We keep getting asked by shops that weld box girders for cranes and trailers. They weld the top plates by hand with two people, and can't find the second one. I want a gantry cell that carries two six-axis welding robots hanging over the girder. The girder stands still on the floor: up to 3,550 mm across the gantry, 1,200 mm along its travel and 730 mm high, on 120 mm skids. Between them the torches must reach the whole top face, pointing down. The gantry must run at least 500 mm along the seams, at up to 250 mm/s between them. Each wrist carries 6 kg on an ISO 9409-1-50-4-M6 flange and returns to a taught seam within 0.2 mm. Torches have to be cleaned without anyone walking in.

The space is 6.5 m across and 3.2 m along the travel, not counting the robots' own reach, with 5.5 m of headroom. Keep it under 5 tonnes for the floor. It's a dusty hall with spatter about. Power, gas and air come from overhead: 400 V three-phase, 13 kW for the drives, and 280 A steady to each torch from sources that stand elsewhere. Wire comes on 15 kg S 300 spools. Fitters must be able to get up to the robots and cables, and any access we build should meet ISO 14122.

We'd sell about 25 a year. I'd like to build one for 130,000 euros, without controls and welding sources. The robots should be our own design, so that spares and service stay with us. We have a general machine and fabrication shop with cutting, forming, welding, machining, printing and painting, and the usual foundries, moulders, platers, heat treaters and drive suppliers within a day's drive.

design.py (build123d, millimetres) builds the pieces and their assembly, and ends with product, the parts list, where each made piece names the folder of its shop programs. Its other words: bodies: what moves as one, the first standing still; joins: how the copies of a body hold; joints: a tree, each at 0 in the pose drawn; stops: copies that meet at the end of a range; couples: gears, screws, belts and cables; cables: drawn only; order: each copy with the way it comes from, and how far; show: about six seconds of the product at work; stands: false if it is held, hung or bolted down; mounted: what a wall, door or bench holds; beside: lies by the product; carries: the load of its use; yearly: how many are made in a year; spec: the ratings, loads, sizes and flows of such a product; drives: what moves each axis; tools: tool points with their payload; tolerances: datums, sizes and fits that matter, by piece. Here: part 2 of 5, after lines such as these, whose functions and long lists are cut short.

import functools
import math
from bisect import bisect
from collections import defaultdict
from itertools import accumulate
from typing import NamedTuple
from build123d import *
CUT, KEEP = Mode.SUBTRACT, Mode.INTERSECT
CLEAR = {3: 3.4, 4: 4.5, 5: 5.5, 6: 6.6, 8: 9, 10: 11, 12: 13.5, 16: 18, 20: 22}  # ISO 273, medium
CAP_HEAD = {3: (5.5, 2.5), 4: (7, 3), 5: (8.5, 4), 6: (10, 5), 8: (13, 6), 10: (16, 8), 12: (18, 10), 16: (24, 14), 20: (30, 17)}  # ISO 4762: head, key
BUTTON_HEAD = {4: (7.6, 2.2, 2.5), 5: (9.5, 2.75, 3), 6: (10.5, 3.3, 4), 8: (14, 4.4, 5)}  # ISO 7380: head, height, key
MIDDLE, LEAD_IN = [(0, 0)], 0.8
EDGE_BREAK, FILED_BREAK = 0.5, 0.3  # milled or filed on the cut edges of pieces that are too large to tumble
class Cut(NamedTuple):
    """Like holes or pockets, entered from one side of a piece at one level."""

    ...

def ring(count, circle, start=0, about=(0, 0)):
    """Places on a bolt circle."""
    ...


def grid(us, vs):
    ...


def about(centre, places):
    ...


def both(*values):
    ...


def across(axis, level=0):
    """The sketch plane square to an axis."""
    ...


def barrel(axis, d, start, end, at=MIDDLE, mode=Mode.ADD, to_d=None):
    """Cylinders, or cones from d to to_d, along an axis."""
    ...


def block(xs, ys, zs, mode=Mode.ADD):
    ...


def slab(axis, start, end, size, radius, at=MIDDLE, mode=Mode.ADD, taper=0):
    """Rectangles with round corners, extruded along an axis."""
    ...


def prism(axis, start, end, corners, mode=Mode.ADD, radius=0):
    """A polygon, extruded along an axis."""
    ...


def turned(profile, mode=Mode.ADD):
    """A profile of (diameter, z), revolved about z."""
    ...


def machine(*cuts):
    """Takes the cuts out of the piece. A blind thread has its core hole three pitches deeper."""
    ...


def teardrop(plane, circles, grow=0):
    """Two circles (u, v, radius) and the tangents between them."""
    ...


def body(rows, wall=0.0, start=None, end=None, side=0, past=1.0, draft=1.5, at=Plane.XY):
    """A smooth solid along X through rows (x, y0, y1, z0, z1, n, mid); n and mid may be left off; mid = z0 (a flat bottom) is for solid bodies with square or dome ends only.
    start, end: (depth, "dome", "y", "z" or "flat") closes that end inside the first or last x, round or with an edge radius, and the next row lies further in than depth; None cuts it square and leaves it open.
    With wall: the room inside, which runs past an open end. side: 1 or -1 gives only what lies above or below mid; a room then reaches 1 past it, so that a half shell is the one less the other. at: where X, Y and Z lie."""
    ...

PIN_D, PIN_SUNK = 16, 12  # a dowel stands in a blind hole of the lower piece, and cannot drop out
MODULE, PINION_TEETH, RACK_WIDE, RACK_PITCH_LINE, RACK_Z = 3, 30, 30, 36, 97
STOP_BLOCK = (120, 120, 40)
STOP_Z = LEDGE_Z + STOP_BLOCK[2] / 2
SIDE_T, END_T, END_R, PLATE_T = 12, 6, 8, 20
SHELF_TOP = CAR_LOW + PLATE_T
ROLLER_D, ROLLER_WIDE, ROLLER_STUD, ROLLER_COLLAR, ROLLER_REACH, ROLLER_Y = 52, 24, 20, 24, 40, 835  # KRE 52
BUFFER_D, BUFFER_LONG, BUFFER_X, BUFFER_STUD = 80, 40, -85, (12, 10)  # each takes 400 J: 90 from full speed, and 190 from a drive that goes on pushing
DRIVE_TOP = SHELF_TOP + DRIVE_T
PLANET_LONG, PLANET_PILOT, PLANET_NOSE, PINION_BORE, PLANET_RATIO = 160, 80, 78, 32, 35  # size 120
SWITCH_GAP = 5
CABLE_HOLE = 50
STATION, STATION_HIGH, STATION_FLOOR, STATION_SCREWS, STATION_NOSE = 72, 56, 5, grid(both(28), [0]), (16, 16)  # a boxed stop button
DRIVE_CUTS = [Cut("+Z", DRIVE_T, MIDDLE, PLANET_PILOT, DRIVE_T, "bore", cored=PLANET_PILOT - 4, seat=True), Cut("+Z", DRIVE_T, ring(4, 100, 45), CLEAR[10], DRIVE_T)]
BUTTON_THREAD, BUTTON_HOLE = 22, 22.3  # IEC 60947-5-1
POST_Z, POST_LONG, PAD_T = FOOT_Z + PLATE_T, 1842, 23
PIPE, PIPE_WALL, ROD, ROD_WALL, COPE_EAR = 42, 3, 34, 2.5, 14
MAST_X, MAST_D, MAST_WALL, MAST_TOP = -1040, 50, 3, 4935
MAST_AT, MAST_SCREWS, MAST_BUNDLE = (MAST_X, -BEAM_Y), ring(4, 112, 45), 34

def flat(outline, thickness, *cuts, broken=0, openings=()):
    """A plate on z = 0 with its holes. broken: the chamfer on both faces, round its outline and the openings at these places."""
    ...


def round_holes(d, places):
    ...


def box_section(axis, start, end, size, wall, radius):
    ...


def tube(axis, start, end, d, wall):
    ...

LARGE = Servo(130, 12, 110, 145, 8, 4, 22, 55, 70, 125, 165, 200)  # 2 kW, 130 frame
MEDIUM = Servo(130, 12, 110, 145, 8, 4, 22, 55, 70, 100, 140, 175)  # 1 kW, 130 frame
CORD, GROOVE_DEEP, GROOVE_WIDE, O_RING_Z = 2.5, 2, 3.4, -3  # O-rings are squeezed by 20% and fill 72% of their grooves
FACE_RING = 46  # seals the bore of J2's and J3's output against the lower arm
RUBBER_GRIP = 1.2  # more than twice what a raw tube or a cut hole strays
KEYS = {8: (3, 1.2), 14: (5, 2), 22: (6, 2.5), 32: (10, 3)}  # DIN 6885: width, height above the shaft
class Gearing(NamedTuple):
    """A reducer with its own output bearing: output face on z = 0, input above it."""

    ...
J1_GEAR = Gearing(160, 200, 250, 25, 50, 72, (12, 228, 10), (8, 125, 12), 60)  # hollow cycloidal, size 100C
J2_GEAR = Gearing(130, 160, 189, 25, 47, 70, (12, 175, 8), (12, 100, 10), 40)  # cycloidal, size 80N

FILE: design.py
J3_GEAR = Gearing(106, 130, 159, 23, 43, 66, (8, 145, 8), (8, 76, 10), 40)  # cycloidal, size 42N
J4_GEAR = Gearing(110, 110, 142, 14, 30, 55, (8, 130, 5), (8, 88, 6), 45.2)  # hollow strain wave, size 32
WRIST_GEAR = Gearing(56, 72, 93, 16, 28, 35, (6, 82, 5), (6, 36, 5), 15)  # strain wave, size 20
J1_OFFSET, INPUT_D, INPUT_LONG = 105, 38, 38
INPUT_TAP = Cut("+X", INPUT_D / 2, [(0, INPUT_LONG - 6)], 4, 6, "tap")  # its set screw bears on the key
J1_MODULE, J1_TEETH, J1_BACKLASH = 1.75, (28, 92), 0.05  # the motor's pinion and the centre gear: 3.29:1, ahead of the cycloidal stage
J1_MESH, J1_MESH_WIDE, J1_PINION_NOSE, J1_PINION_ROOM = J1_GEAR.long + 8, 12, 6, 56
CENTRE_HUB, CENTRE_RACE = (84, 42), (96, 48, 66)  # the centre gear's hub: diameter, foot; its bearings: diameter, from, to
SHAFT_SEAL = (J1_GEAR.bore + 8, 85, 8)  # DIN 3760, runs on the cable sleeve of J1
J4_BORE, J4_INPUT_END, WRIST_INPUT_END = 36, 88, 61
CAP_BEARING, PILOT_BEARING, PILOT_Z = (12, 24, 6), (8, 19, 6), 13  # 6901-2RS in the input cap and 698-2RS in the output carry a wrist gear's wave generator
CAP_D, CAP_TOP = WRIST_GEAR.rim - 1, WRIST_GEAR.long + CAP_BEARING[2] + 1
CAP_FLOAT = 0.2  # end float of the wave generator, so that the cap's screws never squeeze its bearings
CAP_SEAT = WRIST_GEAR.long + CAP_BEARING[2] + CAP_FLOAT
CAP_OUTSIDE = [(CAP_D - 1, WRIST_GEAR.back), (CAP_D, WRIST_GEAR.back + 0.5), (CAP_D, CAP_TOP - 0.5), (CAP_D - 1, CAP_TOP)]
CAP_INSIDE = [(WRIST_GEAR.body + 1, WRIST_GEAR.back), (WRIST_GEAR.body, WRIST_GEAR.back + 0.5), (WRIST_GEAR.body, WRIST_GEAR.long + 0.5), (CAP_BEARING[1] + 1, WRIST_GEAR.long + 0.5),
              (CAP_BEARING[1], WRIST_GEAR.long + 1), (CAP_BEARING[1], CAP_SEAT), (20, CAP_SEAT), (20, CAP_TOP)]
CAP_CUTS = [Cut("+Z", CAP_TOP, WRIST_GEAR.rim_holes, CLEAR[5], CAP_TOP - WRIST_GEAR.back)]
OUTPUT_RECESS = Cut("-Z", 0, MIDDLE, 24, 3.5, "bore")  # centres the mitre pinion


def keyed(d, start, end, mode=Mode.ADD):
    """A shaft or a bore with its key."""
    wide, high = KEYS[d]
    barrel("Z", d, start, end, mode=mode)
    block((0, d / 2 + high + (0.2 if mode == CUT else 0)), both(wide / 2), (start, end), mode)


def hexagon_socket(key, top, depth):
    with BuildSketch(Plane.XY.offset(top)) as socket:
        RegularPolygon(key / 2, 6, major_radius=False)
    extrude(socket.sketch, -depth, mode=CUT)


@functools.cache
def make_cap_screw(d, long):
    head, key = CAP_HEAD[d]
    with BuildPart() as screw:
        turned([(0, -long), (0.8 * d, -long), (d, 0.1 * d - long), (d, 0), (head, 0), (head, 0.9 * d), (head - 0.2 * d, d), (0, d)])
        hexagon_socket(key, d, 0.55 * d)
    return screw.part


@functools.cache
def make_button_screw(d, long):
    head, high, key = BUTTON_HEAD[d]
    with BuildPart() as screw:
        turned([(0, -long), (0.8 * d, -long), (d, 0.1 * d - long), (d, 0), (head, 0), (head, 0.15 * high), (0.8 * head, 0.65 * high), (1.25 * key, high), (0, high)])
        hexagon_socket(key, high, 0.6 * high)
    return screw.part


@functools.cache
def make_set_screw(d, long):
    with BuildPart() as screw:
        turned([(0, -long), (0.78 * d, -long), (d, 0.12 * d - long), (d, 0), (0, 0)])
        hexagon_socket(d / 2, 0, d / 2)
    return screw.part


@functools.cache
def make_dowel(d, long):
    with BuildPart() as pin:
        turned([(0, 0), (0.8 * d, 0), (d, 0.1 * d), (d, long - 0.1 * d), (0.8 * d, long), (0, long)])
    return pin.part


@functools.cache
def make_ring(bore, outside, wide):
    with BuildPart() as washer:
        turned([(bore, 0), (outside, 0), (outside, wide), (bore, wide)])
    return washer.part


@functools.cache
def make_o_ring(bore):
    with BuildPart() as seal:
        Torus((bore + CORD) / 2, CORD / 2)
    return seal.part


def ring_groove(spigot, level):
    turned([(spigot + way * 2 * GROOVE_DEEP, level + z * GROOVE_WIDE / 2) for way, z in ((-1, -1), (1, -1), (1, 1), (-1, 1))], CUT)


@functools.cache
def make_shaft_seal():
    shaft, seat, wide = SHAFT_SEAL
    with BuildPart() as seal:
        turned([(seat + 0.3, 0), (seat + 0.3, wide), (shaft + 2, wide), (shaft - 0.6, 3), (shaft - 0.6, 1), (shaft + 4, 1), (shaft + 4, wide - 2), (seat - 4, wide - 2), (seat - 4, 0)])
    return seal.part


@functools.cache
def make_grommet(wall, bore=CABLE_HOLE - 6):
    lip = CABLE_HOLE + 8
    with BuildPart() as grommet:
        turned([(bore, -2 - wall), (lip, -2 - wall), (lip, -wall), (CABLE_HOLE, -wall), (CABLE_HOLE, 0), (lip, 0), (lip, 2), (bore, 2)])
    return grommet.part


@functools.cache
def make_cable_bush():
    """Lines the holes where the cables enter and leave a post."""
    bore, grip = CABLE_HOLE - 6, CABLE_HOLE + RUBBER_GRIP
    with BuildPart() as bush:
        turned([(bore, -2 * PLATE_T), (grip - 2, -2 * PLATE_T), (grip, 2 - 2 * PLATE_T), (grip, 0), (CABLE_HOLE + 10, 0), (CABLE_HOLE + 10, 3), (bore + 4, 3), (bore, 1)])
    return bush.part


@functools.cache
def make_tube_plug():
    """Shuts the foot of a stile."""
    grip = PIPE - 2 * PIPE_WALL + RUBBER_GRIP
    with BuildPart() as plug:
        turned([(0, 4), (PIPE - 4, 4), (PIPE, 2), (PIPE, 0), (grip, 0), (grip, -13), (grip - 2, -15), (0, -15)])
    return plug.part


@functools.cache
def make_mast_gland():
    """Is pulled over the mast's top, and grips the signal cables."""
    grip = MAST_D - RUBBER_GRIP
    with BuildPart() as gland:
        turned([(MAST_BUNDLE, 0), (grip, 0), (grip, -20), (MAST_D + 6, -20), (MAST_D + 6, 2), (MAST_BUNDLE + 6, 12), (MAST_BUNDLE + 6, 30), (MAST_BUNDLE, 30)])
    return gland.part


LUG_T, LUG_BARREL, LUG_HIGH = 2, 12, 16
LOCK_WASHER_T = 1  # one under each earth lug bites through the paint, one above it locks the screw
LUG_TOP = LOCK_WASHER_T + LUG_HIGH


COLLAR_T = 2


@functools.cache
def make_shoulder_washer():
    """Keeps a screw off the foot of the feeder."""
    with BuildPart() as washer:
        turned([(6.2, COLLAR_T), (14, COLLAR_T), (14, 0), (CLEAR[8] - 0.2, 0), (CLEAR[8] - 0.2, -5.5), (6.2, -5.5)])
    return washer.part


@functools.cache
def make_earth_lug():
    """A ring terminal, bent up."""
    with BuildPart() as lug:
        extrude(teardrop(Plane.XY, [(0, 0, 6), (LUG_BARREL, 0, 4)]), LUG_T, dir=(0, 0, 1))
        barrel("Z", 7, LUG_T, LUG_HIGH, [(LUG_BARREL, 0)])
        barrel("Z", CLEAR[6], 0, LUG_T, mode=CUT)
    return lug.part


@functools.cache
def make_vent_plug():
    with BuildPart() as plug:
        turned([(0, -6), (6, -6), (6, 0), (10, 0), (10, 3.5), (9, 4), (0, 4)])
        hexagon_socket(3, 4, 3)
    return plug.part


EYE_BORE, EYE_HIGH, EYE_STUD = 16, 25, 10


@functools.cache
def make_conduit_eye():
    with BuildPart() as eye:
        turned([(0, -EYE_STUD), (8, -EYE_STUD), (8, 0), (16, 0), (16, 3), (7, 6), (7, EYE_HIGH - EYE_BORE / 2 - 1), (0, EYE_HIGH - EYE_BORE / 2 - 1)])
        barrel("X", EYE_BORE + 10, -4, 4, [(0, EYE_HIGH)])
        barrel("X", EYE_BORE, -4, 4, [(0, EYE_HIGH)], CUT)
    return eye.part


@functools.cache
def make_grease_nipple():
    with BuildPart() as nipple:
        turned([(0, -5.5), (6, -5.5), (6, 0), (7, 0), (7, 3), (4.5, 4.5), (4.5, 7), (6.5, 8.5), (6.5, 9.5), (4, 11), (0, 11)])
        with BuildSketch():
            RegularPolygon(3.6, 6, major_radius=False)
        extrude(amount=3)
    return nipple.part


STOP_PIN_D, STOP_PAST = 36, 5  # the hard stops lie at least so many degrees past the ranges
SHORT_PIN, LONG_PIN = (34, 20, 26), (50, 20, 32)  # height, thread, stud


@functools.cache
def make_stop_pin(long, thread, shank):
    with BuildPart() as pin:
        turned([(0, -shank), (thread, -shank), (thread, 0), (STOP_PIN_D, 0), (STOP_PIN_D, long - 2), (STOP_PIN_D - 4, long), (0, long)])
        hexagon_socket(14, long, 10)
    return pin.part


@functools.cache
def make_roller_nut():
    with BuildPart() as nut:
        with BuildSketch():
            RegularPolygon(15, 6, major_radius=False)
            Circle(ROLLER_STUD / 2, mode=CUT)
        extrude(amount=10)
    return nut.part


@functools.cache
def make_bearing(bore, outside, wide, inner):
    mean, rib = (bore + outside) / 2, (outside - bore) / 6
    play = 0 if inner else 0.05
    track = [(mean - rib + 2 * play, 0), (mean - rib + 2 * play, wide / 4 - play), (mean + rib + 2 * play, wide / 4 - play),
             (mean + rib + 2 * play, 3 * wide / 4 + play), (mean - rib + 2 * play, 3 * wide / 4 + play), (mean - rib + 2 * play, wide)]
    if not inner:
        track = [(mean + rib / 2, 0), (mean + rib / 2, wide / 4 - play), *track[2:4], (mean + rib / 2, 3 * wide / 4 + play), (mean + rib / 2, wide)]
    seat = bore if inner else outside
    with BuildPart() as race:
        turned([(seat, wide), (seat, 0), *track])
    return race.part


@functools.cache
def make_roller_stud():
    with BuildPart() as pin:
        turned([(0, ROLLER_REACH), (ROLLER_STUD - 2, ROLLER_REACH), (ROLLER_STUD, ROLLER_REACH - 1), (ROLLER_STUD, 18), (ROLLER_COLLAR, 18), (ROLLER_COLLAR, 0),
                (36, 0), (36, -4), (26, -4), (26, 1 - ROLLER_WIDE), (36, 1 - ROLLER_WIDE), (36, -2 - ROLLER_WIDE), (0, -2 - ROLLER_WIDE)])
    return pin.part


@functools.cache
def make_guide_roller():
    with BuildPart() as roller:
        turned([(ROLLER_D, -2), (37, -2), (37, -4.05), (26.1, -4.05), (26.1, 1.05 - ROLLER_WIDE), (37, 1.05 - ROLLER_WIDE), (37, -2 - ROLLER_WIDE), (ROLLER_D, -2 - ROLLER_WIDE)])
    return roller.part


@functools.cache
def make_buffer():
    with BuildPart() as buffer:
        turned([(0, -BUFFER_STUD[1]), (BUFFER_STUD[0], -BUFFER_STUD[1]), (BUFFER_STUD[0], 0), (BUFFER_D, 0), (BUFFER_D, BUFFER_LONG - 8), (BUFFER_D - 14, BUFFER_LONG), (0, BUFFER_LONG)])
    return buffer.part


SWITCH_LONG = SHELF_TOP - STOP_Z - STOP_BLOCK[2] / 2 - SWITCH_GAP


@functools.cache
def make_proximity_switch():
    with BuildPart() as switch:
        turned([(0, -SWITCH_LONG), (18, -SWITCH_LONG), (18, 0), (27, 0), (27, 4), (16, 4), (16, 14), (12, 14), (12, 26), (0, 26)])
    return switch.part


BUTTON_NUT = 8


@functools.cache
def make_stop_button():
    with BuildPart() as button:
        turned([(0, -42), (19, -42), (19, -END_T - BUTTON_NUT), (BUTTON_THREAD, -END_T - BUTTON_NUT), (BUTTON_THREAD, 0), (60, 0), (60, 1.5), (29, 1.5), (29, 20), (40, 22), (40, 30), (30, 35), (14, 36), (0, 36)])
    return button.part


@functools.cache
def make_stop_station():
    """Its cable enters from behind, by a gland that stands in the wall."""
    with BuildPart() as station:
        slab("Z", 0, STATION_HIGH, (STATION, STATION), 6)
        turned([(d, STATION_HIGH + z) for d, z in ((0, 0), (29, 0), (29, 20), (40, 22), (40, 30), (30, 35), (0, 36))])
        barrel("Z", STATION_NOSE[0], 0, -STATION_NOSE[1])
        barrel("Z", CLEAR[5], 0, STATION_FLOOR, STATION_SCREWS, CUT)
        barrel("Z", 10, STATION_FLOOR, STATION_HIGH, STATION_SCREWS, CUT)
    return station.part


def octagon(frame, corner, start, end):
    """A motor's shell: square, with the corners taken off for the screws."""
    with BuildSketch(Plane.XY.offset(start)) as shell:
        Rectangle(frame, frame)
        Rectangle(2 * corner, 2 * corner, rotation=45, mode=KEEP)
    extrude(shell.sketch, end - start)


@functools.cache
def make_stator(servo):
    corner, wall = servo.circle / 2 - CAP_HEAD[servo.screw][0] / 2 - 0.5, servo.flange
    with BuildPart() as stator:
        slab("Z", 0, wall, (servo.frame, servo.frame), servo.frame / 14)
        barrel("Z", servo.pilot, 0, -wall / 2)
        octagon(servo.frame - 1, corner, wall, servo.stator)
        if servo.frame > 100:
            ring_groove(servo.pilot, O_RING_Z)
            for turn in (0, 90):
                with Locations(Rot(0, 0, turn)):
                    slab("Z", wall + 8, servo.stator - 8, (5, 8), 1, grid((-14, 0, 14), both(servo.frame / 2)), CUT)  # cooling grooves
        barrel("Z", servo.rotor + 1, wall, servo.stator - wall / 2, mode=CUT)
        barrel("Z", servo.shaft + 0.1, -wall, servo.stator, mode=CUT)
        barrel("Z", CLEAR[servo.screw], 0, wall, servo.holes, CUT)
    return stator.part


@functools.cache
def make_rotor(servo):
    wall = servo.flange
    with BuildPart() as rotor:
        keyed(servo.shaft, -servo.reach, -wall / 2 - 3)
        barrel("Z", servo.shaft, -servo.reach, servo.brake + 6)
        barrel("Z", servo.rotor, wall + 0.1, servo.stator - wall / 2 - 0.1)
        barrel("Z", 0.6 * servo.frame, servo.stator + 4, servo.stator + 8)  # brake disc
    return rotor.part


@functools.cache
def make_brake(servo):
    with BuildPart() as brake:
        octagon(servo.frame - 1, servo.circle / 2 - CAP_HEAD[servo.screw][0] / 2 - 0.5, servo.stator, servo.brake)
        if servo.frame > 100:
            slab("X", servo.frame / 2 - 1, servo.frame / 2 + 16, (34, 30), 4, [(0, (servo.stator + servo.brake) / 2)])  # keyed socket
        barrel("Z", 0.6 * servo.frame + 2, servo.stator + 3.7, servo.stator + 8.3, mode=CUT)
        barrel("Z", servo.shaft + 1, servo.stator, servo.brake, mode=CUT)
    return brake.part


@functools.cache
def make_encoder(servo):
    d = min(servo.frame - 4, 100)
    with BuildPart() as encoder:
        turned([(servo.shaft + 1, servo.brake), (d, servo.brake), (d, servo.long - 4), (d - 8, servo.long), (0, servo.long), (0, servo.brake + 7), (servo.shaft + 1, servo.brake + 7)])
    return encoder.part


def race(gear):
    core = gear.hub - 8 if gear.body - gear.hub < 12 else gear.hub
    return core, (core + gear.body) / 2 + (6 if core < gear.hub else 0), gear.seat + 2, gear.back - 2


@functools.cache
def make_gear_case(gear):
    core, rib, start, end = race(gear)
    with BuildPart() as case:
        turned([(core + 0.1, 6), (gear.body - 2, 6), (gear.body, 7), (gear.body, gear.seat), (gear.rim, gear.seat), (gear.rim, gear.back), (gear.body, gear.back), (gear.body, gear.long - 1), (gear.body - 2, gear.long),
                (core + 0.1, gear.long), (core + 0.1, end + 0.05), (rib + 0.1, end + 0.05), (rib + 0.1, start - 0.05), (core + 0.1, start - 0.05)])
        barrel("Z", CLEAR[gear.rim_screws[2]], gear.seat, gear.back, gear.rim_holes, CUT)
        if gear in (J1_GEAR, J2_GEAR, J3_GEAR):
            ring_groove(gear.body, gear.groove)
    return case.part


def centre_hub(play=0):
    (hub, foot), (rib, start, end), top = CENTRE_HUB, CENTRE_RACE, J1_MESH + J1_MESH_WIDE
    bore, hub, rib, foot, start, end = SHAFT_SEAL[0] + 0.1 - play, hub + play, rib + play, foot - play / 2, start - play / 2, end + play / 2
    return [(bore, foot), (hub, foot), (hub, start), (rib, start), (rib, end), (hub, end), (hub, top), (bore, top)]


@functools.cache
def make_gear_output(gear):
    core, rib, start, end = race(gear)
    neck = [(gear.hub, 5.5), (core, 5.5)] if core < gear.hub else []
    with BuildPart() as output:
        turned([(gear.bore, 0), (gear.hub - 1, 0), (gear.hub, 0.5), *neck, (core, start), (rib, start), (rib, end), (core, end), (core, gear.long), (gear.bore, gear.long)])
        if gear is J1_GEAR:
            tube("Z", gear.long, gear.long + 42, SHAFT_SEAL[0], 4)  # cable sleeve
            turned(centre_hub(0.1), CUT)
        if gear in (J2_GEAR, J3_GEAR):
            turned([(FACE_RING + CORD + way * GROOVE_WIDE, z) for way, z in ((-1, 0), (1, 0), (1, GROOVE_DEEP), (-1, GROOVE_DEEP))], CUT)
        if gear is WRIST_GEAR:
            barrel("Z", 26, PILOT_Z + PILOT_BEARING[2], gear.long, mode=CUT)
            barrel("Z", PILOT_BEARING[1], PILOT_Z, gear.long, mode=CUT)
            machine(OUTPUT_RECESS)
        if gear is J4_GEAR:
            barrel("Z", 80.2, 31.95, 46.05, mode=CUT)
        machine(gear.taps)
    return output.part


@functools.cache
def make_input_gear():
    """Comes with its reducer; its teeth are left off."""
    with BuildPart() as gear:
        barrel("Z", INPUT_D, 0, INPUT_LONG)
        keyed(LARGE.shaft, 1, INPUT_LONG, CUT)
        machine(INPUT_TAP)
    return gear.part


@functools.cache
def make_hollow_wave_generator():
    with BuildPart() as generator:
        turned([(J4_BORE, 2), (45, 2), (45, 32), (80, 32), (80, 46), (45, 46), (45, J4_INPUT_END), (J4_BORE, J4_INPUT_END)])
    return generator.part


@functools.cache
def make_wave_generator():
    with BuildPart() as generator:
        nose, shoulder = PILOT_BEARING[0], PILOT_Z + PILOT_BEARING[2]
        turned([(0, PILOT_Z), (nose - 1, PILOT_Z), (nose, PILOT_Z + 0.5), (nose, shoulder), (11, shoulder), (11, 20), (25.8, 20), (25.8, 32), (15, 32), (15, WRIST_GEAR.long),
                (CAP_BEARING[0], WRIST_GEAR.long), (CAP_BEARING[0], WRIST_INPUT_END - 0.5), (CAP_BEARING[0] - 1, WRIST_INPUT_END), (0, WRIST_INPUT_END)])
        block((5.5, 6), both(4), (CAP_TOP, WRIST_INPUT_END), CUT)  # flat for the set screw
    return generator.part


@functools.cache
def make_input_cap():
    """Sits on the gear's case, under its screws; its sealed bearing takes the belt's pull and keeps the grease in."""
    with BuildPart() as cap:
        turned([*CAP_OUTSIDE, *CAP_INSIDE[::-1]])
        machine(*CAP_CUTS)
    return cap.part


PLANET_TAPS = [Cut("-Z", 0, DRIVE_CUTS[1].at, 10, 20, "tap", True), Cut("+Z", PLANET_LONG, LARGE.holes, 8, 20, "tap")]
PINION_LOW = RACK_Z - RACK_WIDE / 2 - DRIVE_TOP
PINION_HIGH = RACK_WIDE + 20
PINION_TAP = Cut("-Z", PINION_LOW + 1, MIDDLE, 12, 24, "tap", True)
PLANET_SUN = (PLANET_LONG - LARGE.reach - 5, PLANET_LONG - 12)


@functools.cache
def make_planetary_case():
    with BuildPart() as case:
        turned([(0, -PLANET_NOSE), (PLANET_PILOT - 2, -PLANET_NOSE), (PLANET_PILOT, 1 - PLANET_NOSE), (PLANET_PILOT, 0), (115, 0), (115, PLANET_LONG - 20), (0, PLANET_LONG - 20)])
        slab("Z", PLANET_LONG - 20, PLANET_LONG, (LARGE.frame, LARGE.frame), 9)
        turned([(0, -PLANET_NOSE), (45.1, -PLANET_NOSE), (45.1, 29.95), (90.2, 29.95), (90.2, PLANET_SUN[0] - 0.45), (44.1, PLANET_SUN[0] - 0.45), (44.1, PLANET_SUN[1] + 0.05), (36, PLANET_SUN[1] + 0.05),
                (36, PLANET_LONG - 7), (LARGE.pilot, PLANET_LONG - 7), (LARGE.pilot, PLANET_LONG), (0, PLANET_LONG)], CUT)
        machine(*PLANET_TAPS)
    return case.part


@functools.cache
def make_planetary_output():
    with BuildPart() as output:
        keyed(PINION_BORE, PINION_TAP.level, PINION_LOW + PINION_HIGH)
        barrel("Z", 45, PINION_LOW + PINION_HIGH, 30)
        barrel("Z", 90, 30, PLANET_SUN[0] - 0.5)
        machine(PINION_TAP)
    return output.part


@functools.cache
def make_planetary_input():
    with BuildPart() as sun:
        barrel("Z", 44, *PLANET_SUN)
        keyed(LARGE.shaft, PLANET_SUN[0] + 4, PLANET_SUN[1], CUT)
    return sun.part


def flank(module, teeth, radius, backlash):
    """Half the angle that an involute tooth of 20 degrees fills at this radius."""
    pitch, involute = module * teeth / 2, lambda angle: math.tan(angle) - angle
    base = pitch * math.cos(math.radians(20))
    return (math.pi * module / 2 - backlash) / (2 * pitch) + involute(math.radians(20)) - involute(math.acos(min(base / radius, 1)))

def spur_outline(module, teeth, backlash, turn=0):
    """A spur gear's section, with a tooth at that angle."""
    pitch = module * teeth / 2
    root = pitch - 1.25 * module
    radii = (root - 1, pitch - 0.8 * module, pitch, pitch + module)
    up = [(r * math.cos(angle := flank(module, teeth, r, backlash)), -r * math.sin(angle)) for r in radii]
    down = [(u, -v) for u, v in up[::-1]]
    with BuildSketch() as tooth:
        with BuildLine():
            Polyline(*down[2:], *up[:2])
            ThreePointArc(*up[1:])
            Line(up[-1], down[0])
            ThreePointArc(*down[:3])
        make_face()
    with BuildSketch() as outline:
        Circle(root)
        with PolarLocations(0, teeth, turn):
            add(tooth.sketch)
    return outline.sketch


@functools.cache
def make_pinion():
    with BuildPart() as pinion:
        extrude(spur_outline(MODULE, PINION_TEETH, 0.2), RACK_WIDE, dir=(0, 0, 1))
        barrel("Z", 56, RACK_WIDE, PINION_HIGH)
        keyed(PINION_BORE, 0, PINION_HIGH, CUT)
    return pinion.part


@functools.cache
def make_j1_input_gear():
    with BuildPart() as gear:
        barrel("Z", INPUT_D, 0, INPUT_LONG)
        extrude(Plane.XY.offset(J1_PINION_NOSE) * spur_outline(J1_MODULE, J1_TEETH[0], J1_BACKLASH), J1_MESH_WIDE, dir=(0, 0, 1))
        keyed(MEDIUM.shaft, 1, INPUT_LONG, CUT)
        machine(INPUT_TAP)
    return gear.part


@functools.cache
def make_centre_gear():
    """Turns on J1's axis, and drives the cycloidal stage inside the reducer. A gap looks toward the motor."""
    teeth = J1_TEETH[1]
    with BuildPart() as gear:
        extrude(Plane.XY.offset(J1_MESH) * spur_outline(J1_MODULE, teeth, J1_BACKLASH, 90 + J1_MOTOR_TURN + 180 / teeth), J1_MESH_WIDE, dir=(0, 0, 1))
        barrel("Z", CENTRE_HUB[0], J1_MESH, J1_MESH + J1_MESH_WIDE, mode=CUT)
        turned(centre_hub())
    return gear.part


BELT_PITCH, BELT_WIDE, BELT_T, PULLEY_WIDE, PULLEY_HUB = 3, 9, 1.4, 10, 7  # 3GT
MOTOR_TEETH, WRIST_TEETH, J4_MOTOR_TEETH, J4_TEETH = 25, 36, 30, 60


def pulley_r(teeth):
    return round(teeth * BELT_PITCH / (2 * math.pi) - 0.38, 2)


def pulley_tap(teeth, bore):
    hub = max(2 * pulley_r(teeth) - 2, 22)
    return Cut("+X", hub / 2, [(0, PULLEY_HUB / 2)], 4, (hub - bore) / 2 + 0.5, "tap")


@functools.cache
def make_pulley(teeth, bore):
    """Hub on z = 0, then the teeth between two flanges."""
    radius, tap = pulley_r(teeth), pulley_tap(teeth, bore)
    with BuildPart() as pulley:
        with BuildSketch(Plane.XY.offset(PULLEY_HUB + 1)):
            Circle(radius)
            round_holes(1.7, ring(teeth, 2 * radius - 0.6))
        extrude(amount=PULLEY_WIDE)
        barrel("Z", 2 * tap.level, 0, PULLEY_HUB)
        for start in (PULLEY_HUB, PULLEY_HUB + 1 + PULLEY_WIDE):
            barrel("Z", 2 * radius + 4, start, start + 1)
        if bore in KEYS:
            keyed(bore, 0, PULLEY_HUB + PULLEY_WIDE + 2, CUT)
        else:
            barrel("Z", bore, 0, PULLEY_HUB + PULLEY_WIDE + 2, mode=CUT)
        machine(tap)
    return pulley.part


@functools.cache
def make_belt(teeth, motor_teeth, u, v):
    """Round a pulley of so many teeth at the origin and the motor's pulley at (u, v); the belt's own teeth are left off."""
    wheels = [(0, 0, pulley_r(teeth)), (u, v, pulley_r(motor_teeth))]
    with BuildPart() as belt:
        extrude(teardrop(Plane.XY, wheels, BELT_T), BELT_WIDE / 2, both=True)
        extrude(teardrop(Plane.XY, wheels), BELT_WIDE / 2, both=True, mode=CUT)
    return belt.part


MITRE_MODULE, MITRE_TEETH, MITRE_FACE, MITRE_THINNED = 2, 32, 9, 0.015  # lapped as a pair: 3 arcmin of backlash
MITRE_R = MITRE_MODULE * MITRE_TEETH / 2
MITRE_BACK = MITRE_R + 4


@functools.cache
def mitre_teeth():
    """Straight bevel teeth whose cones meet at the origin; a tooth lies on +x."""
    lean, virtual = math.sqrt(0.5), MITRE_TEETH * math.sqrt(2)
    corners = []
    for k in range(MITRE_TEETH):
        for side, rise in [(-1, h) for h in (-1.25, 0, 1)] + [(1, h) for h in (1, 0, -1.25)]:
            r, z = MITRE_R + rise * MITRE_MODULE * lean, MITRE_R - rise * MITRE_MODULE * lean
            angle = 2 * math.pi * k / MITRE_TEETH + side * flank(MITRE_MODULE, virtual, r / lean, MITRE_THINNED) / lean
            corners.append((r / z * math.cos(angle), r / z * math.sin(angle)))
    toe = MITRE_R - MITRE_FACE * lean
    with BuildPart() as teeth:
        add(Solid.make_loft([Wire.make_polygon([(u * z, v * z, z) for u, v in corners]) for z in (toe - 4, MITRE_BACK + 1)], ruled=True))
        turned([(0, toe + 3), (2 * toe - 6, toe + 3), (2 * toe + 6, toe - 3), (2 * MITRE_R + 6, MITRE_R - 3), (4 * MITRE_R - 2 * MITRE_BACK, MITRE_BACK), (0, MITRE_BACK)], KEEP)
    return teeth.part


# ---------------------------------------------------------------- Arm, drawn upright: x forward, y to the motors' side, z away from the pad
SHOULDER_X, SHOULDER_Z, LOWER_LONG, ELBOW_RISE, FORE_LONG, FLANGE_X = 195, 550, 750, 310, 770, 112
POSES = {"left": (-63, 0, 43, 0, -128, 0), "right": (0, 0, 25, 0, 65, 0)}
RANGES = ((-165, 165), (-80, 135), (-155, 81), (-180, 180), (-130, 130), (-360, 360))
RATIOS = (36.75, 129, 105, 50, 50, 50)  # of the cycloidal and strain wave stages; with its spur stage J1 has 120.75
STOCK, DRAFT = 3, 1.5  # on machined faces of castings; in the sand
LEAN = math.tan(math.radians(DRAFT))
HUB_Y = -75  # the output faces of J2 and J3
WELD_D = 16  # 70 mm2


def zero_holes(side, level, *at):
    """With a joint at its zero, the holes of its two links lie in one plane with its axis, and take the two pins of a gauge."""
    return Cut(side, level, list(at), 4, 5, "ream", True)


# Base
FOOT, FOOT_T, BASE_D, BASE_HIGH, BASE_WALL = 370, 22, 370, 218, 8
BASE_BOLTS, BASE_PINS = grid(both(160), both(160)), grid([170], both(132))
BASE_LIFTING = grid(both(134), both(168))  # for the transport frame by which the arm is turned over and raised
DECK, J1_Z = (128, 142), 150
TAIL_X, TAIL_WIDE, TAIL_HIGH, BASE_WINDOW = -270, 250, 186, 100
TAIL_STOCK, TAIL_DRAFT = 5.5, 1.1
FOOT_RIM = 8  # inside the drum, it joins the foot's corners
BASE_RIBS, BASE_RIB_D, BASE_RIB_TOP = grid([-104], both(150)), 44, BASE_HIGH - 28
J1_STOP_R, J1_STOP_BOSS = 210, (44, SHORT_PIN[2] + 2)
CONN, CONN_WALL, CONN_LONG, CONN_Z, CONN_T = (180, 160), 5, 195, 95, 6
CONN_FLANGE, CONN_SCREWS, PLATE_SCREWS = (222, 160), grid(both(101), both(60)), grid(both(76), (-43, 66))
PLATE_ENDS, FRAME_ENDS = (-53, CONN[1] / 2), (-47, 63)  # the plate draws off under the junction box, with the board and its cell
SOCKET_THREAD, REAR_SOCKETS, SIDE_SOCKETS = 24, grid(both(38), [36]), [*grid((60, 130), [20]), (130, -35)]  # power, signals; gas, welding current, feeder
POWER_FLANGE, POWER_FLANGE_T, POWER_BARREL, POWER_SCREWS = 63.5, 4, 52, grid(both(24.6), both(24.6))  # MIL-DTL-5015, shell 36
BOARD, BOARD_T, BOARD_AT, BOARD_LIFT = (110, 56), 1.6, (0, -16), 8
BOARD_SCREWS = grid(both(50), both(23))
CELL_AT, CELL_PEGS = (21, -12), grid(both(8.5), [0])
BOARD_PLUGS, PLUG_HIGH = [(26, 14), (-8, 18), (-32, 18), (-22, -16)], 7  # inlet, J1, J2, upper arm
ARM_PAD_CUTS = [Cut("-Z", 0, [(v, u) for u, v in BASE_PINS], 12, PAD_T, "ream")]
BASE_CUTS = [Cut("-Z", -STOCK, [(-42, 0)], (474, 380), STOCK, "face"),
             Cut("-Z", DECK[0] - 6, MIDDLE, 156, STOCK, "bore"),
             Cut("-Z", 0, BASE_BOLTS, 16, FOOT_T, "tap"),  # the bolts come from the deck, through the pad
             Cut("-Z", 0, BASE_LIFTING, 10, FOOT_T, "tap"),
             Cut("-Z", 0, BASE_PINS, 12, PIN_SUNK, "ream", True),
             Cut("+Z", J1_Z + 7, MIDDLE, 190, STOCK + 1, "bore"),
             Cut("+Z", J1_Z + 3, MIDDLE, J1_GEAR.hub, 3, "bore", seat=True),
             Cut("+Z", TAIL_HIGH, [(-J1_STOP_R, 0)], SHORT_PIN[1], J1_STOP_BOSS[1], "tap"),
             Cut("+Z", J1_Z, MIDDLE, J1_GEAR.bore + 8, J1_Z - DECK[0] + 6, "bore"),
             Cut("+Z", J1_Z, J1_GEAR.hub_holes, CLEAR[12], J1_Z - DECK[0] + STOCK),
             Cut("-X", TAIL_X - 6, [(0, CONN_Z)], (270, 210), 6, "face"),
             Cut("-X", TAIL_X, [(u, v + CONN_Z) for u, v in CONN_SCREWS], 6, 12, "tap", True)]
BASE_ZEROS = [zero_holes("+Y", 181, (0, BASE_HIGH - 13))]
CONN_CUTS = [Cut("+Y", CONN[0] / 2, [(-x, z) for x, z in SIDE_SOCKETS], SOCKET_THREAD, CONN_WALL, "tap", fine=1.5)]
FRAME_CUTS = [Cut("+Z", CONN_T, PLATE_SCREWS, 5, CONN_T, "tap")]
PLATE_CUTS = [Cut("+Z", CONN_T, REAR_SOCKETS[1:], SOCKET_THREAD, CONN_T, "tap", fine=1.5),
              Cut("+Z", CONN_T, [(u + BOARD_AT[0], v + BOARD_AT[1]) for u, v in BOARD_SCREWS], 3, CONN_T, "tap"),
              Cut("+Z", CONN_T, [(0, REAR_SOCKETS[0][1])], 6, CONN_T, "tap"),  # the arm's earth screw
              Cut("+Z", CONN_T, about(REAR_SOCKETS[0], POWER_SCREWS), 4, CONN_T, "tap")]


def drum(d, start, end, at=MIDDLE, mode=Mode.ADD, axis="Z"):
    """A cylinder that narrows from start to end by the draft."""
    barrel(axis, d, start, end, at, mode, d - 2 * LEAN * abs(end - start))


@functools.cache
def base_room():
    """The core under the deck and in the tail."""
    rim = BASE_D - 2 * (BASE_WALL + FOOT_RIM)
    with BuildPart() as room:
        drum(BASE_D - 2 * BASE_WALL, -STOCK, DECK[0])
        turned([(BASE_D, -STOCK), (BASE_D, 2 * FOOT_T), (rim - 2 * LEAN * FOOT_T, FOOT_T - STOCK), (rim, -STOCK)], CUT)
        slab("Z", -STOCK, DECK[0], (140, TAIL_WIDE - 16), 12, [(TAIL_X + 94, 0)], taper=DRAFT)
        slab("Z", -STOCK, TAIL_HIGH - 12, (72, TAIL_WIDE - 66), 12, [(TAIL_X + 46, 0)], taper=DRAFT)
        barrel("X", BASE_WINDOW, TAIL_X - 6, TAIL_X + 20, [(0, CONN_Z)])
        drum(152, DECK[0], DECK[0] - 6, mode=CUT)
        drum(J1_STOP_BOSS[0], TAIL_HIGH, TAIL_HIGH - J1_STOP_BOSS[1], [(-J1_STOP_R, 0)], CUT)
    return room.part


@functools.cache
def base_blank():
    """As cast, parted at the mounting face."""
    tail = TAIL_STOCK - TAIL_X
    with BuildPart() as blank:
        slab("Z", -STOCK, FOOT_T, (FOOT, FOOT), 25, taper=DRAFT)
        drum(BASE_D + 2, -STOCK, BASE_HIGH)
        slab("Z", -STOCK, TAIL_HIGH, (tail - 100, TAIL_WIDE + 6), 12, [(-50 - tail / 2, 0)], taper=TAIL_DRAFT)
        drum(BASE_RIB_D, FOOT_T - 1, BASE_RIB_TOP, BASE_RIBS)
        add(base_room(), mode=CUT)
        drum(BASE_D - 2 * BASE_WALL - 10, BASE_HIGH, DECK[1], mode=CUT)
        drum(186, DECK[1], J1_Z + 6)
    return blank.part


@functools.cache
def make_arm_base():
    with BuildPart() as base:
        add(base_blank())
        machine(*BASE_CUTS, *BASE_ZEROS)
    return base.part


@functools.cache
def make_connector_box():
    with BuildPart() as box:
        box_section("X", 0, -CONN_LONG, CONN, CONN_WALL, 10)
        machine(*CONN_CUTS)
    return box.part


@functools.cache
def make_box_flange():
    with BuildSketch() as outline:
        RectangleRounded(*CONN_FLANGE, 8)
        Circle(BASE_WINDOW / 2, mode=CUT)
        round_holes(CLEAR[6], CONN_SCREWS)
    return flat(outline.sketch, CONN_T)


@functools.cache
def make_box_frame():
    with BuildSketch() as outline:
        RectangleRounded(*CONN, 10)
        with Locations((0, sum(FRAME_ENDS) / 2)):
            RectangleRounded(CONN[0] - 44, FRAME_ENDS[1] - FRAME_ENDS[0], 8, mode=CUT)
    return flat(outline.sketch, CONN_T, *FRAME_CUTS)


@functools.cache
def make_connector_plate():
    with BuildSketch() as outline:
        with Locations((0, sum(PLATE_ENDS) / 2)):
            RectangleRounded(CONN[0], PLATE_ENDS[1] - PLATE_ENDS[0], 10)
        round_holes(CLEAR[5], PLATE_SCREWS)
        round_holes(POWER_BARREL + 1, REAR_SOCKETS[:1])
    return flat(outline.sketch, CONN_T, *PLATE_CUTS)


@functools.cache
def make_backup_board():
    with BuildSketch() as outline:
        RectangleRounded(*BOARD, 3)
        round_holes(3.2, [*BOARD_SCREWS, *about(CELL_AT, CELL_PEGS)])
    return flat(outline.sketch, BOARD_T)


@functools.cache
def make_board_pillar():
    with BuildPart() as pillar:
        with BuildSketch():
            RegularPolygon(2.75, 6, major_radius=False)
        extrude(amount=BOARD_LIFT)
        barrel("Z", 3, 0, -5)
        barrel("Z", 3, BOARD_LIFT, 2, mode=CUT)
    return pillar.part


SOCKET_IN, SOCKET_OUT, POWER_OUT = 18, 36, 60


@functools.cache
def make_socket(plug):
    """A bulkhead socket with a plug of that diameter in it."""
    with BuildPart() as socket:
        turned([(0, -SOCKET_IN), (21, -SOCKET_IN), (21, -8), (SOCKET_THREAD, -8), (SOCKET_THREAD, 0), (36, 0), (36, 4),
                (plug - 8, 4), (plug - 8, 9), (plug, 9), (plug, 24), (plug - 10, 26), (plug - 14, SOCKET_OUT), (0, SOCKET_OUT)])
    return socket.part


@functools.cache
def make_power_socket():
    """A flange socket with its plug in it."""
    with BuildPart() as socket:
        slab("Z", 0, POWER_FLANGE_T, (POWER_FLANGE, POWER_FLANGE), 6)
        turned([(0, -SOCKET_IN), (36, -SOCKET_IN), (36, -12), (POWER_BARREL, -12), (POWER_BARREL, 12), (60, 12), (60, 32), (48, 34), (44, 46), (28, 52), (28, POWER_OUT), (0, POWER_OUT)])
        barrel("Z", CLEAR[4], 0, POWER_FLANGE_T, POWER_SCREWS, CUT)
    return socket.part


# Turret
TURRET_D, TURRET_Z, TURRET_WALL, TURRET_FLOOR, TURRET_FRONT = 480, (225, 383), 7, 12, 178
EAR_R, EAR_Y, EAR_FOOT = 115, (-72, 40), (50, 322)
J1_MOTOR_Z, J1_MOTOR_TURN, J2_MOTOR_Y = 280, 60, 25
J1_MOTOR = Rot(0, 0, J1_MOTOR_TURN) * Pos(0, J1_OFFSET, 0)
J1_INPUT = ring(1, 2 * J1_OFFSET, 90 + J1_MOTOR_TURN)
J1_SEAT, J1_ROOF = J1_Z + J1_GEAR.back, J1_Z + J1_MESH + J1_MESH_WIDE + 2
J1_PINION_FLOOR = J1_Z + J1_MESH - 1
HATCH, HATCH_AT, HATCH_Y, HATCH_HIGH = (190, 120), (-55, 304), -243, 18
HATCH_SCREWS = grid(both(83), both(48))
SPOOL_PAD_Y, SPOOL_SCREWS = 243, [(-52, 262), (-85, 293)]
LID_T, LID_SCREWS = 3, [(-75, 205), (-190, -108), (100, 196), (110, -188)]
LID_RIB = 14  # each screw of the lid goes into a rib of the drum's wall
SHOULDER = [(SHOULDER_X, SHOULDER_Z)]
J2_STOP_R, J2_STOP_TURN = 158, 23  # the stop pin of J2, on the lower arm
STOP_RIB_R, STOP_RIB_Y = (122, J2_STOP_R + STOP_PIN_D / 2), (-84, -40)  # it meets the top of a rib on each flank squarely


def grease_ways(side, level, at, long):
    """Spot faces, threads and passages to the reducer's grease room, for a nipple and a vent plug."""
    spot_face = Cut(side, level, at, 16, NIPPLE_SUNK, "bore")
    return [spot_face, Cut(side, spot_face.floor, at, 5, long - NIPPLE_SUNK + 3), Cut(side, spot_face.floor, at, 6, 8, "tap", True)]


J1_GREASE, J2_GREASE, J3_GREASE, NIPPLE_SUNK = [(-50, -64), (-15, -80)], about((SHOULDER_X, 8), grid(both(12), [0])), grid(both(12), [1]), 3
J1_SEAL_Z = J1_ROOF + 1
TURRET_CUTS = [Cut("-Z", J1_SEAT - STOCK, MIDDLE, 268, STOCK, "bore", cored=200),
               Cut("-Z", J1_SEAT, MIDDLE, J1_GEAR.body, J1_ROOF - J1_SEAT, "bore", cored=180, seat=True),
               Cut("-Z", J1_SEAL_Z, MIDDLE, *SHAFT_SEAL[1:], "bore", seat=True),
               Cut("-Z", J1_SEAL_Z + SHAFT_SEAL[2], MIDDLE, SHAFT_SEAL[0] + 2, J1_MOTOR_Z + STOCK - J1_SEAL_Z - SHAFT_SEAL[2], "bore"),
               Cut("-Z", J1_SEAT, J1_GEAR.rim_holes, 10, 18, "tap", True),
               Cut("+Z", J1_MOTOR_Z + STOCK, J1_INPUT, 186, STOCK, "bore"),
               Cut("+Z", J1_MOTOR_Z, J1_INPUT, MEDIUM.pilot, 8, "bore", seat=True),
               Cut("+Z", J1_MOTOR_Z - 8, J1_INPUT, J1_PINION_ROOM, J1_MOTOR_Z - 8 - J1_PINION_FLOOR, "bore"),
               Cut("+Z", J1_PINION_FLOOR, J1_INPUT, INPUT_D + 4, J1_PINION_NOSE + 1, "bore"),
               Cut("+Z", J1_MOTOR_Z, ring(4, MEDIUM.circle, 45 + J1_MOTOR_TURN, J1_INPUT[0]), 8, 16, "tap", True),
               Cut("+Z", TURRET_Z[1], LID_SCREWS, 6, 12, "tap", True),
               Cut("-Y", EAR_Y[0], SHOULDER, J2_GEAR.rim + 3, HUB_Y + J2_GEAR.back - EAR_Y[0], "bore", cored=176),
               Cut("-Y", HUB_Y + J2_GEAR.back, SHOULDER, J2_GEAR.body, J2_GEAR.long - J2_GEAR.back + 2, "bore", cored=118, seat=True),
               Cut("-Y", HUB_Y + J2_GEAR.back, about(SHOULDER[0], J2_GEAR.rim_holes), 8, 17, "tap", True),
               Cut("-Y", HATCH_Y - 6, [HATCH_AT], (220, 170), 6, "face"),
               Cut("-Y", HATCH_Y, about(HATCH_AT, HATCH_SCREWS), 5, 10, "tap", True),
               Cut("+Y", EAR_Y[1], SHOULDER, 188, EAR_Y[1] - J2_MOTOR_Y, "bore", cored=118),
               Cut("+Y", J2_MOTOR_Y, SHOULDER, LARGE.pilot, 28, "bore", cored=96, seat=True),
               Cut("+Y", J2_MOTOR_Y, about(SHOULDER[0], LARGE.holes), 8, 16, "tap", True),
               Cut("+Y", SPOOL_PAD_Y + 6, [(-75, 304)], (110, 170), 6, "face"),
               Cut("+Y", SPOOL_PAD_Y, SPOOL_SCREWS, 10, 18, "tap", True),
               Cut("-Z", TURRET_Z[0], [(J1_STOP_R, 0)], SHORT_PIN[1], J1_STOP_BOSS[1], "tap"),
               Cut("+Z", J1_ROOF + 12, J1_GREASE, 6, 11, "tap"),
               *grease_ways("+Z", SHOULDER_Z + EAR_R, J2_GREASE, EAR_R - LARGE.pilot / 2)]

TURRET_ZEROS = [zero_holes("+Y", TURRET_D / 2, (0, TURRET_Z[0] + TURRET_FLOOR / 2)), zero_holes("-X", SHOULDER_X - EAR_R - 0.5, (-45, SHOULDER_Z))]


def turret_drum(low, inset):
    """The drum; its front is cut back where the lower arm swings past."""
    front, top = TURRET_FRONT - inset, TURRET_Z[1]
    drum(TURRET_D - 2 * inset, low, top)
    prism("Y", 0, -TURRET_D, [(front, low), (TURRET_D, low), (TURRET_D, top), (front - LEAN * (top - low), top)], CUT)


def ear(inset, low, mode=Mode.ADD):
    """The upright that carries J2, or the room in it."""
    radius, top = EAR_R - inset, SHOULDER_Z + EAR_R
    foot = [(EAR_FOOT[1] - inset, low), (EAR_FOOT[0] + inset, low)]
    with BuildPart() as upright:
        with BuildSketch(across("Y", EAR_Y[0])):
            with BuildLine():
                Polyline((SHOULDER_X + radius, SHOULDER_Z + 3), *foot, (SHOULDER_X - radius, SHOULDER_Z + 3))
                ThreePointArc((SHOULDER_X - radius, SHOULDER_Z + 3), (SHOULDER_X, top - inset), (SHOULDER_X + radius, SHOULDER_Z + 3))
            make_face()
        extrude(amount=EAR_Y[1] - EAR_Y[0], dir=(0, 1, 0))
        narrow = 1.2 * math.pi / 180 * (top - TURRET_Z[0])
        prism("X", 0, 2 * SHOULDER_X, [(EAR_Y[0] + inset, TURRET_Z[0]), (EAR_Y[1] - inset, TURRET_Z[0]), (EAR_Y[1] - inset - narrow, top), (EAR_Y[0] + inset + narrow, top)], KEEP)
        fillet([edge for edge in upright.edges() if edge.bounding_box().size.Z > 50], 12 - inset / 2)
    add(upright.part, mode=mode)


def stop_face(end, radius):
    """A place (x, z) on the radius of J2 where the stop pin comes when the arm runs past that end of its range."""
    way = math.copysign(1, end)
    lean = math.radians(end - J2_STOP_TURN + way * STOP_PAST) + way * math.asin(STOP_PIN_D / 2 / J2_STOP_R)
    return SHOULDER_X + radius * math.sin(lean), SHOULDER_Z + radius * math.cos(lean)


def stop_rib(end, low):
    way, (outer, inner) = math.copysign(1, end), STOP_RIB_Y
    (x0, z0), (x1, z1) = [stop_face(end, radius) for radius in STOP_RIB_R]
    narrow = LEAN * (SHOULDER_Z - TURRET_Z[0])
    with BuildPart() as rib:
        prism("Y", outer, inner, [(x0, z0), (x1, z1), (x1 + way * LEAN * (z1 - low), low), (x0 - way * LEAN * (z0 - low), low)])
        prism("X", 0, 2 * SHOULDER_X, [(outer, TURRET_Z[0]), (inner, TURRET_Z[0]), (inner - narrow, SHOULDER_Z), (outer + narrow, SHOULDER_Z)], KEEP)
    add(rib.part)


@functools.cache
def turret_outside():
    """As cast, parted at the drum's underside."""
    with BuildPart() as outside:
        turret_drum(TURRET_Z[0], 0)
        slab("Z", *TURRET_Z, (HATCH[0] + 16, 130), 12, [(HATCH_AT[0], HATCH_Y + 59.5)], taper=1.1)
        slab("Z", *TURRET_Z, (100, 80), 12, [(-75, SPOOL_PAD_Y - 34.5)], taper=1.1)
        ear(0, TURRET_Z[0])
        for end, low in zip(RANGES[1], TURRET_Z[::-1]):
            stop_rib(end, low)
        drum(16, *TURRET_Z, [(4 - TURRET_D / 2, 0)])  # seam at the rear, and the boss at its root
        drum(44, TURRET_Z[0], TURRET_Z[0] + 40, [(15 - TURRET_D / 2, 0)])
        drum(264, TURRET_Z[0], J1_SEAT - STOCK)
        drum(J1_GEAR.body - 2 * STOCK, J1_SEAT - STOCK, J1_SEAL_Z, mode=CUT)
    return outside.part


@functools.cache
def turret_core():
    """The room in the drum and in the upright, the hatch, and the bores of J2."""
    floor, top, wall = TURRET_Z[0] + TURRET_FLOOR, TURRET_Z[1], TURRET_WALL
    with BuildPart() as core:
        turret_drum(floor, wall)
        block((EAR_FOOT[0], 300), EAR_Y, (floor, top), CUT)
        ear(wall + 1, floor)
        barrel("Y", 2 * EAR_R - 8, *EAR_Y, SHOULDER, CUT)
        slab("X", 20, 110, (64, 90), 20, [(-16, 325)])  # window between drum and upright
        slab("Z", floor, top - TURRET_FLOOR, (40, 88), 8, [(EAR_FOOT[0] + wall + 21, sum(EAR_Y) / 2)])  # keeps the wall round it even
        block((HATCH_AT[0] - 104, HATCH_AT[0] + 104), (HATCH_Y - 10, HATCH_Y + 22), (floor, top), CUT)
        slab("Y", HATCH_Y - 6, -150, (HATCH[0] - 50, HATCH[1] - 30), 20, [HATCH_AT])
        block((-125, -25), (SPOOL_PAD_Y - 30, SPOOL_PAD_Y + 10), (floor, top), CUT)
        barrel("Z", 236, floor, J1_ROOF + 12, mode=CUT)
        barrel("Z", 176, floor, J1_MOTOR_Z + STOCK, J1_INPUT, CUT)
        with BuildSketch(across("Z", floor)):
            for x, y in LID_SCREWS:
                with Locations(Pos(x, y) * Rot(0, 0, math.degrees(math.atan2(y, x))) * Pos(LID_RIB, 0)):
                    SlotCenterToCenter(2 * LID_RIB, LID_RIB)
        extrude(amount=top - floor, mode=CUT)
        barrel("Z", J1_STOP_BOSS[0], floor, TURRET_Z[0] + J1_STOP_BOSS[1], [(J1_STOP_R, 0)], CUT)
        barrel("Y", J2_GEAR.rim + 3 - 2 * STOCK, EAR_Y[0], HUB_Y + J2_GEAR.back - STOCK, SHOULDER)
        barrel("Y", J2_GEAR.body - 2 * STOCK, EAR_Y[0], HUB_Y + J2_GEAR.long - 1, SHOULDER)
        barrel("Y", LARGE.pilot - 2 * STOCK, *EAR_Y, SHOULDER)
    return core.part


@functools.cache
def make_turret():
    with BuildPart() as turret:
        add(turret_outside())
        add(turret_core(), mode=CUT)
        machine(*TURRET_CUTS, *TURRET_ZEROS)
    return turret.part


@functools.cache
def make_turret_lid():
    with BuildSketch() as outline:
        Circle(TURRET_D / 2 - 5)
        with Locations((TURRET_FRONT + 95, -150)):
            Rectangle(200, 300, mode=CUT)
        with Locations((200, sum(EAR_Y) / 2)):
            Rectangle(2 * (200 - EAR_FOOT[0] - 8), EAR_Y[1] - EAR_Y[0] + 2, mode=CUT)
        with Locations((EAR_FOOT[0] + 12, sum(STOP_RIB_Y) / 2)):
            Rectangle(66, STOP_RIB_Y[1] - STOP_RIB_Y[0], mode=CUT)
        with Locations(J1_MOTOR * Pos(-8, 2)):
            RectangleRounded(MEDIUM.frame + 26, MEDIUM.frame + 6, 8, mode=CUT)
        round_holes(CLEAR[6], LID_SCREWS)
        round_holes(CABLE_HOLE, LID_OUTLETS)
    return flat(outline.sketch, LID_T, broken=FILED_BREAK)


LID_OUTLETS = [(-157, -52), (132, 145), (40, -182)]  # for the cables of J1, of J2, and of the upper arm


@functools.cache
def make_cable_hatch():
    with BuildPart() as hatch:
        slab("Z", 0, HATCH_HIGH, HATCH, 14, taper=8)
        fillet(hatch.faces().sort_by(Axis.Z)[-1].edges(), 4)
        slab("Z", 0, HATCH_HIGH - 4, (HATCH[0] - 44, HATCH[1] - 16), 10, mode=CUT)
        barrel("Z", CLEAR[5], 0, HATCH_HIGH, HATCH_SCREWS, CUT)
        barrel("Z", 10, 8, HATCH_HIGH, HATCH_SCREWS, CUT)
    return hatch.part


# Lower arm: x along it from J2, y along the joints, z backward
LOWER_ROWS = [(-112, -150, -78, -112, 112), (20, -151, -78, -110, 110), (130, -166, -91, -82, 92), (250, -189, -114, -68, 88), (375, -196, -122, -64, 90),
              (500, -189, -114, -65, 87), (620, -167, -92, -69, 82), (725, -151, -78, -80, 80), (832, -150, -78, -82, 82)]
LOWER_ENDS = dict(start=(112, "y"), end=(82, "y"))
LOWER_WALL, LOWER_SEAT_Y, RECESSES = 8, -96, (150, 112)
LOWER_HATCH, LOWER_HATCH_AT, LOWER_HATCH_Y, LOWER_HATCH_T = (210, 84), (375, 12), -198, 2
LOWER_HATCH_SCREWS = grid(both(95), both(30))
J2_STOP = (J2_STOP_R * math.cos(math.radians(J2_STOP_TURN)), -100, J2_STOP_R * math.sin(math.radians(J2_STOP_TURN)))  # the seats of the stop pins
J3_STOP = (LOWER_LONG - 154, -104, -44)
PIN_BOSS, PIN_BOSS_R = LONG_PIN[2] + 2, 22
CLAMP_T, CLAMP_WIDE = 5, 20  # a steel ring under the screws of each hub spreads their preload
CROSS_RIBS, CLAMP_PADS = ((190, -184), (240, -192), (515, -191)), ((305, -115), (455, -114))  # x, and y of the face: on the outer side, on the inner side
RIB_Z, RIB_LONG = 10, 96  # of ribs and pads
FEED_WALL, FEED_WIDE, FEED_REACH = 14, 20, 56  # from each a thicker band of the wall leads up to a riser
EYES = [(x, (y0 + y1) / 2, z1 - 2) for x, y0, y1, _, z1 in LOWER_ROWS[2:7:4]]  # the seats of the wire conduit's eyes
HUBS = (((0, 0), J2_GEAR), ((LOWER_LONG, 0), J3_GEAR))
LOWER_CUTS = [*[cut for at, gear in HUBS for cut in (Cut("+Y", HUB_Y + 10, [at], gear.hub + 40, 7, "bore"), Cut("+Y", HUB_Y + 3, [at], gear.hub, 3, "bore", seat=True),
                                                      Cut("+Y", HUB_Y, about(at, gear.hub_holes), CLEAR[10], HUB_Y - LOWER_SEAT_Y + STOCK))],
              *[cut for x, y, z in (J2_STOP, J3_STOP) for cut in (Cut("+Y", y + 12, [(x, z)], STOP_PIN_D + 4, 12, "bore"), Cut("+Y", y, [(x, z)], LONG_PIN[1], PIN_BOSS, "tap"))],
              *[cut for x, y, z in EYES for cut in (Cut("+Z", z + 6, [(x, y)], 20, 6, "bore"), Cut("+Z", z, [(x, y)], 8, EYE_STUD + 3, "tap", True))],
              *[Cut("-Y", LOWER_SEAT_Y - STOCK, [at], gear.hub_screws[1] + 24, STOCK, "bore") for at, gear in HUBS],
              Cut("-Y", LOWER_HATCH_Y - 6, [LOWER_HATCH_AT], (270, 140), 6, "face"),
              Cut("-Y", LOWER_HATCH_Y, about(LOWER_HATCH_AT, LOWER_HATCH_SCREWS), 4, 8, "tap", True)]

LOWER_ZEROS = [zero_holes("+Z", row[4] + 0.5, (x, (row[1] + row[2]) / 2)) for x, row in ((0, LOWER_ROWS[0]), (LOWER_LONG, LOWER_ROWS[-1]))]


def lower_body(wall=0):
    return body([(*row, 6, 0) for row in LOWER_ROWS], wall, **LOWER_ENDS)


def boss(outline_size, radius, at, start, end):
    """A pad that stands out along y of a casting parted at z = 0: its face falls away from the parting by the draft."""
    way, far = math.copysign(1, end - start), outline_size[1] / 2 + abs(at[1]) + 1
    with BuildPart() as pad:
        if radius:
            with BuildSketch(across("Y", start)):
                with Locations(at):
                    Polygon(*[(side * (outline_size[0] / 2 + LEAN * (far - abs(z + at[1]))), z) for side, zs in ((1, (-1, 0, 1)), (-1, (1, 0, -1)))
                              for z in [k * outline_size[1] / 2 if k else -at[1] for k in zs]], align=None)
            extrude(amount=abs(end - start), dir=(0, way, 0))
        else:
            barrel("Y", outline_size[0], start, end, [at])
        prism("X", at[0] - outline_size[0], at[0] + outline_size[0], [(start, -far), (end - way * LEAN * far, -far), (end, 0), (end - way * LEAN * far, far), (start, far)], KEEP)
    add(pad.part)


@functools.cache
def lower_outside():
    """As cast, parted at z = 0."""
    with BuildPart() as outside:
        add(lower_body())
        for at, gear in HUBS:
            boss((gear.hub + 20,) * 2, 0, at, LOWER_SEAT_Y, HUB_Y + 8)
        boss((LOWER_HATCH[0] + 4, LOWER_HATCH[1] + 4), 8, LOWER_HATCH_AT, LOWER_HATCH_Y + 22, LOWER_HATCH_Y - 4)
        for x, y in CROSS_RIBS:
            boss((8, RIB_LONG), 8, (x, RIB_Z), y + 12, y)
        for x, y in CLAMP_PADS:
            boss((28, RIB_LONG), 8, (x, RIB_Z), y - 12, y)
    return outside.part


@functools.cache
def lower_core():
    """The room in the link, the two recesses for the hubs' screws, and the hatch."""
    with BuildPart() as bands:
        for places, way, low in ((CROSS_RIBS, 1, RIB_Z - RIB_LONG / 2), (CLAMP_PADS, -1, RIB_Z + RIB_LONG / 2 - FEED_WALL)):
            for x, y in places:
                block((x - FEED_WIDE / 2, x + FEED_WIDE / 2), (y, y + way * FEED_REACH), (low, LOWER_ROWS[0][4]))
        add(lower_body(FEED_WALL), mode=CUT)
    with BuildPart() as core:
        add(lower_body(LOWER_WALL))
        add(bands.part, mode=CUT)
        block([LOWER_HATCH_AT[0] + u for u in both(LOWER_HATCH[0] / 2)], (LOWER_HATCH_Y - 10, LOWER_HATCH_Y + 12), [LOWER_HATCH_AT[1] + v for v in both(LOWER_HATCH[1] / 2)], CUT)
        slab("Y", LOWER_HATCH_Y - 6, LOWER_HATCH_Y + 30, (LOWER_HATCH[0] - 44, LOWER_HATCH[1] - 24), 14, [LOWER_HATCH_AT])
        for (at, gear), recess in zip(HUBS, RECESSES):
            barrel("Y", gear.hub + 14, LOWER_SEAT_Y - STOCK, HUB_Y, [at], CUT)
            barrel("Y", recess, -125, -165, [at])
        for x, y, z in (J2_STOP, J3_STOP):
            block((x - PIN_BOSS_R, x + PIN_BOSS_R), (y + 8, y - PIN_BOSS), (z - math.copysign(PIN_BOSS_R, z), z + math.copysign(30, z)), CUT)
        for x, y, z in EYES:
            barrel("Z", 22, z, z - EYE_STUD, [(x, y)], CUT)
    return core.part


@functools.cache
def make_lower_arm():
    with BuildPart() as arm:
        add(lower_outside())
        add(lower_core(), mode=CUT)
        machine(*LOWER_CUTS, *LOWER_ZEROS)
    return arm.part


def clamp_ring(gear):
    with BuildSketch() as outline:
        Circle((gear.hub_screws[1] + CLAMP_WIDE) / 2)
        Circle((gear.hub_screws[1] - CLAMP_WIDE) / 2 - 4, mode=CUT)
        round_holes(CLEAR[10], gear.hub_holes)
    return flat(outline.sketch, CLAMP_T)


@functools.cache
def make_j2_clamp_ring():
    return clamp_ring(J2_GEAR)


@functools.cache
def make_j3_clamp_ring():
    return clamp_ring(J3_GEAR)


@functools.cache
def make_arm_hatch():
    with BuildSketch() as outline:
        RectangleRounded(*LOWER_HATCH, 8)
        round_holes(CLEAR[4], LOWER_HATCH_SCREWS)
    return flat(outline.sketch, LOWER_HATCH_T)


# Elbow housing: origin on J3, x along the forearm, z toward J4
ELBOW_R, ELBOW_Y, J3_MOTOR_Y, ELBOW_WALL = 94, (-69, 18), 15, 7
J4_X, HEAD_ENDS, J4_MOTOR_Z, ELBOW_PLATE_T = 200, (107, 193), ELBOW_RISE - 96, 6
J4_SEAT = J4_X - J4_GEAR.back
HEAD = [(0, ELBOW_RISE, 82), (0, J4_MOTOR_Z, 52)]
NECK = [(-90, 15), (-62, 150), (HEAD_ENDS[0] + 6, 177), (HEAD_ENDS[0] + 6, ELBOW_RISE - 35), (HEAD_ENDS[1] - 8, ELBOW_RISE - 35), (HEAD_ENDS[1] - 8, 140), (70, -58)]
ELBOW_SCREWS = [*grid(both(50), [ELBOW_RISE + 50]), *grid(both(65), [ELBOW_RISE - 27])]
J4_PLATE, J4_PLATE_SLIDE, J4_PLATE_SCREWS = (104, 62), 2, grid(both(40), both(12))
ELBOW_PLATE_LOW = J4_MOTOR_Z + J4_PLATE[1] / 2 + J4_PLATE_SLIDE + 0.5
WING = [(60, ELBOW_PLATE_LOW), (60, 215), (230, 235), (225, 275), (185, 300), (60, 322)]  # keeps spatter off the feeder's cables
J4_BELT_X = 120
J4_AXIS = [(0, ELBOW_RISE)]
NECK_HOLE, NECK_HOLE_D = (108, 122), 50  # the harness passes here
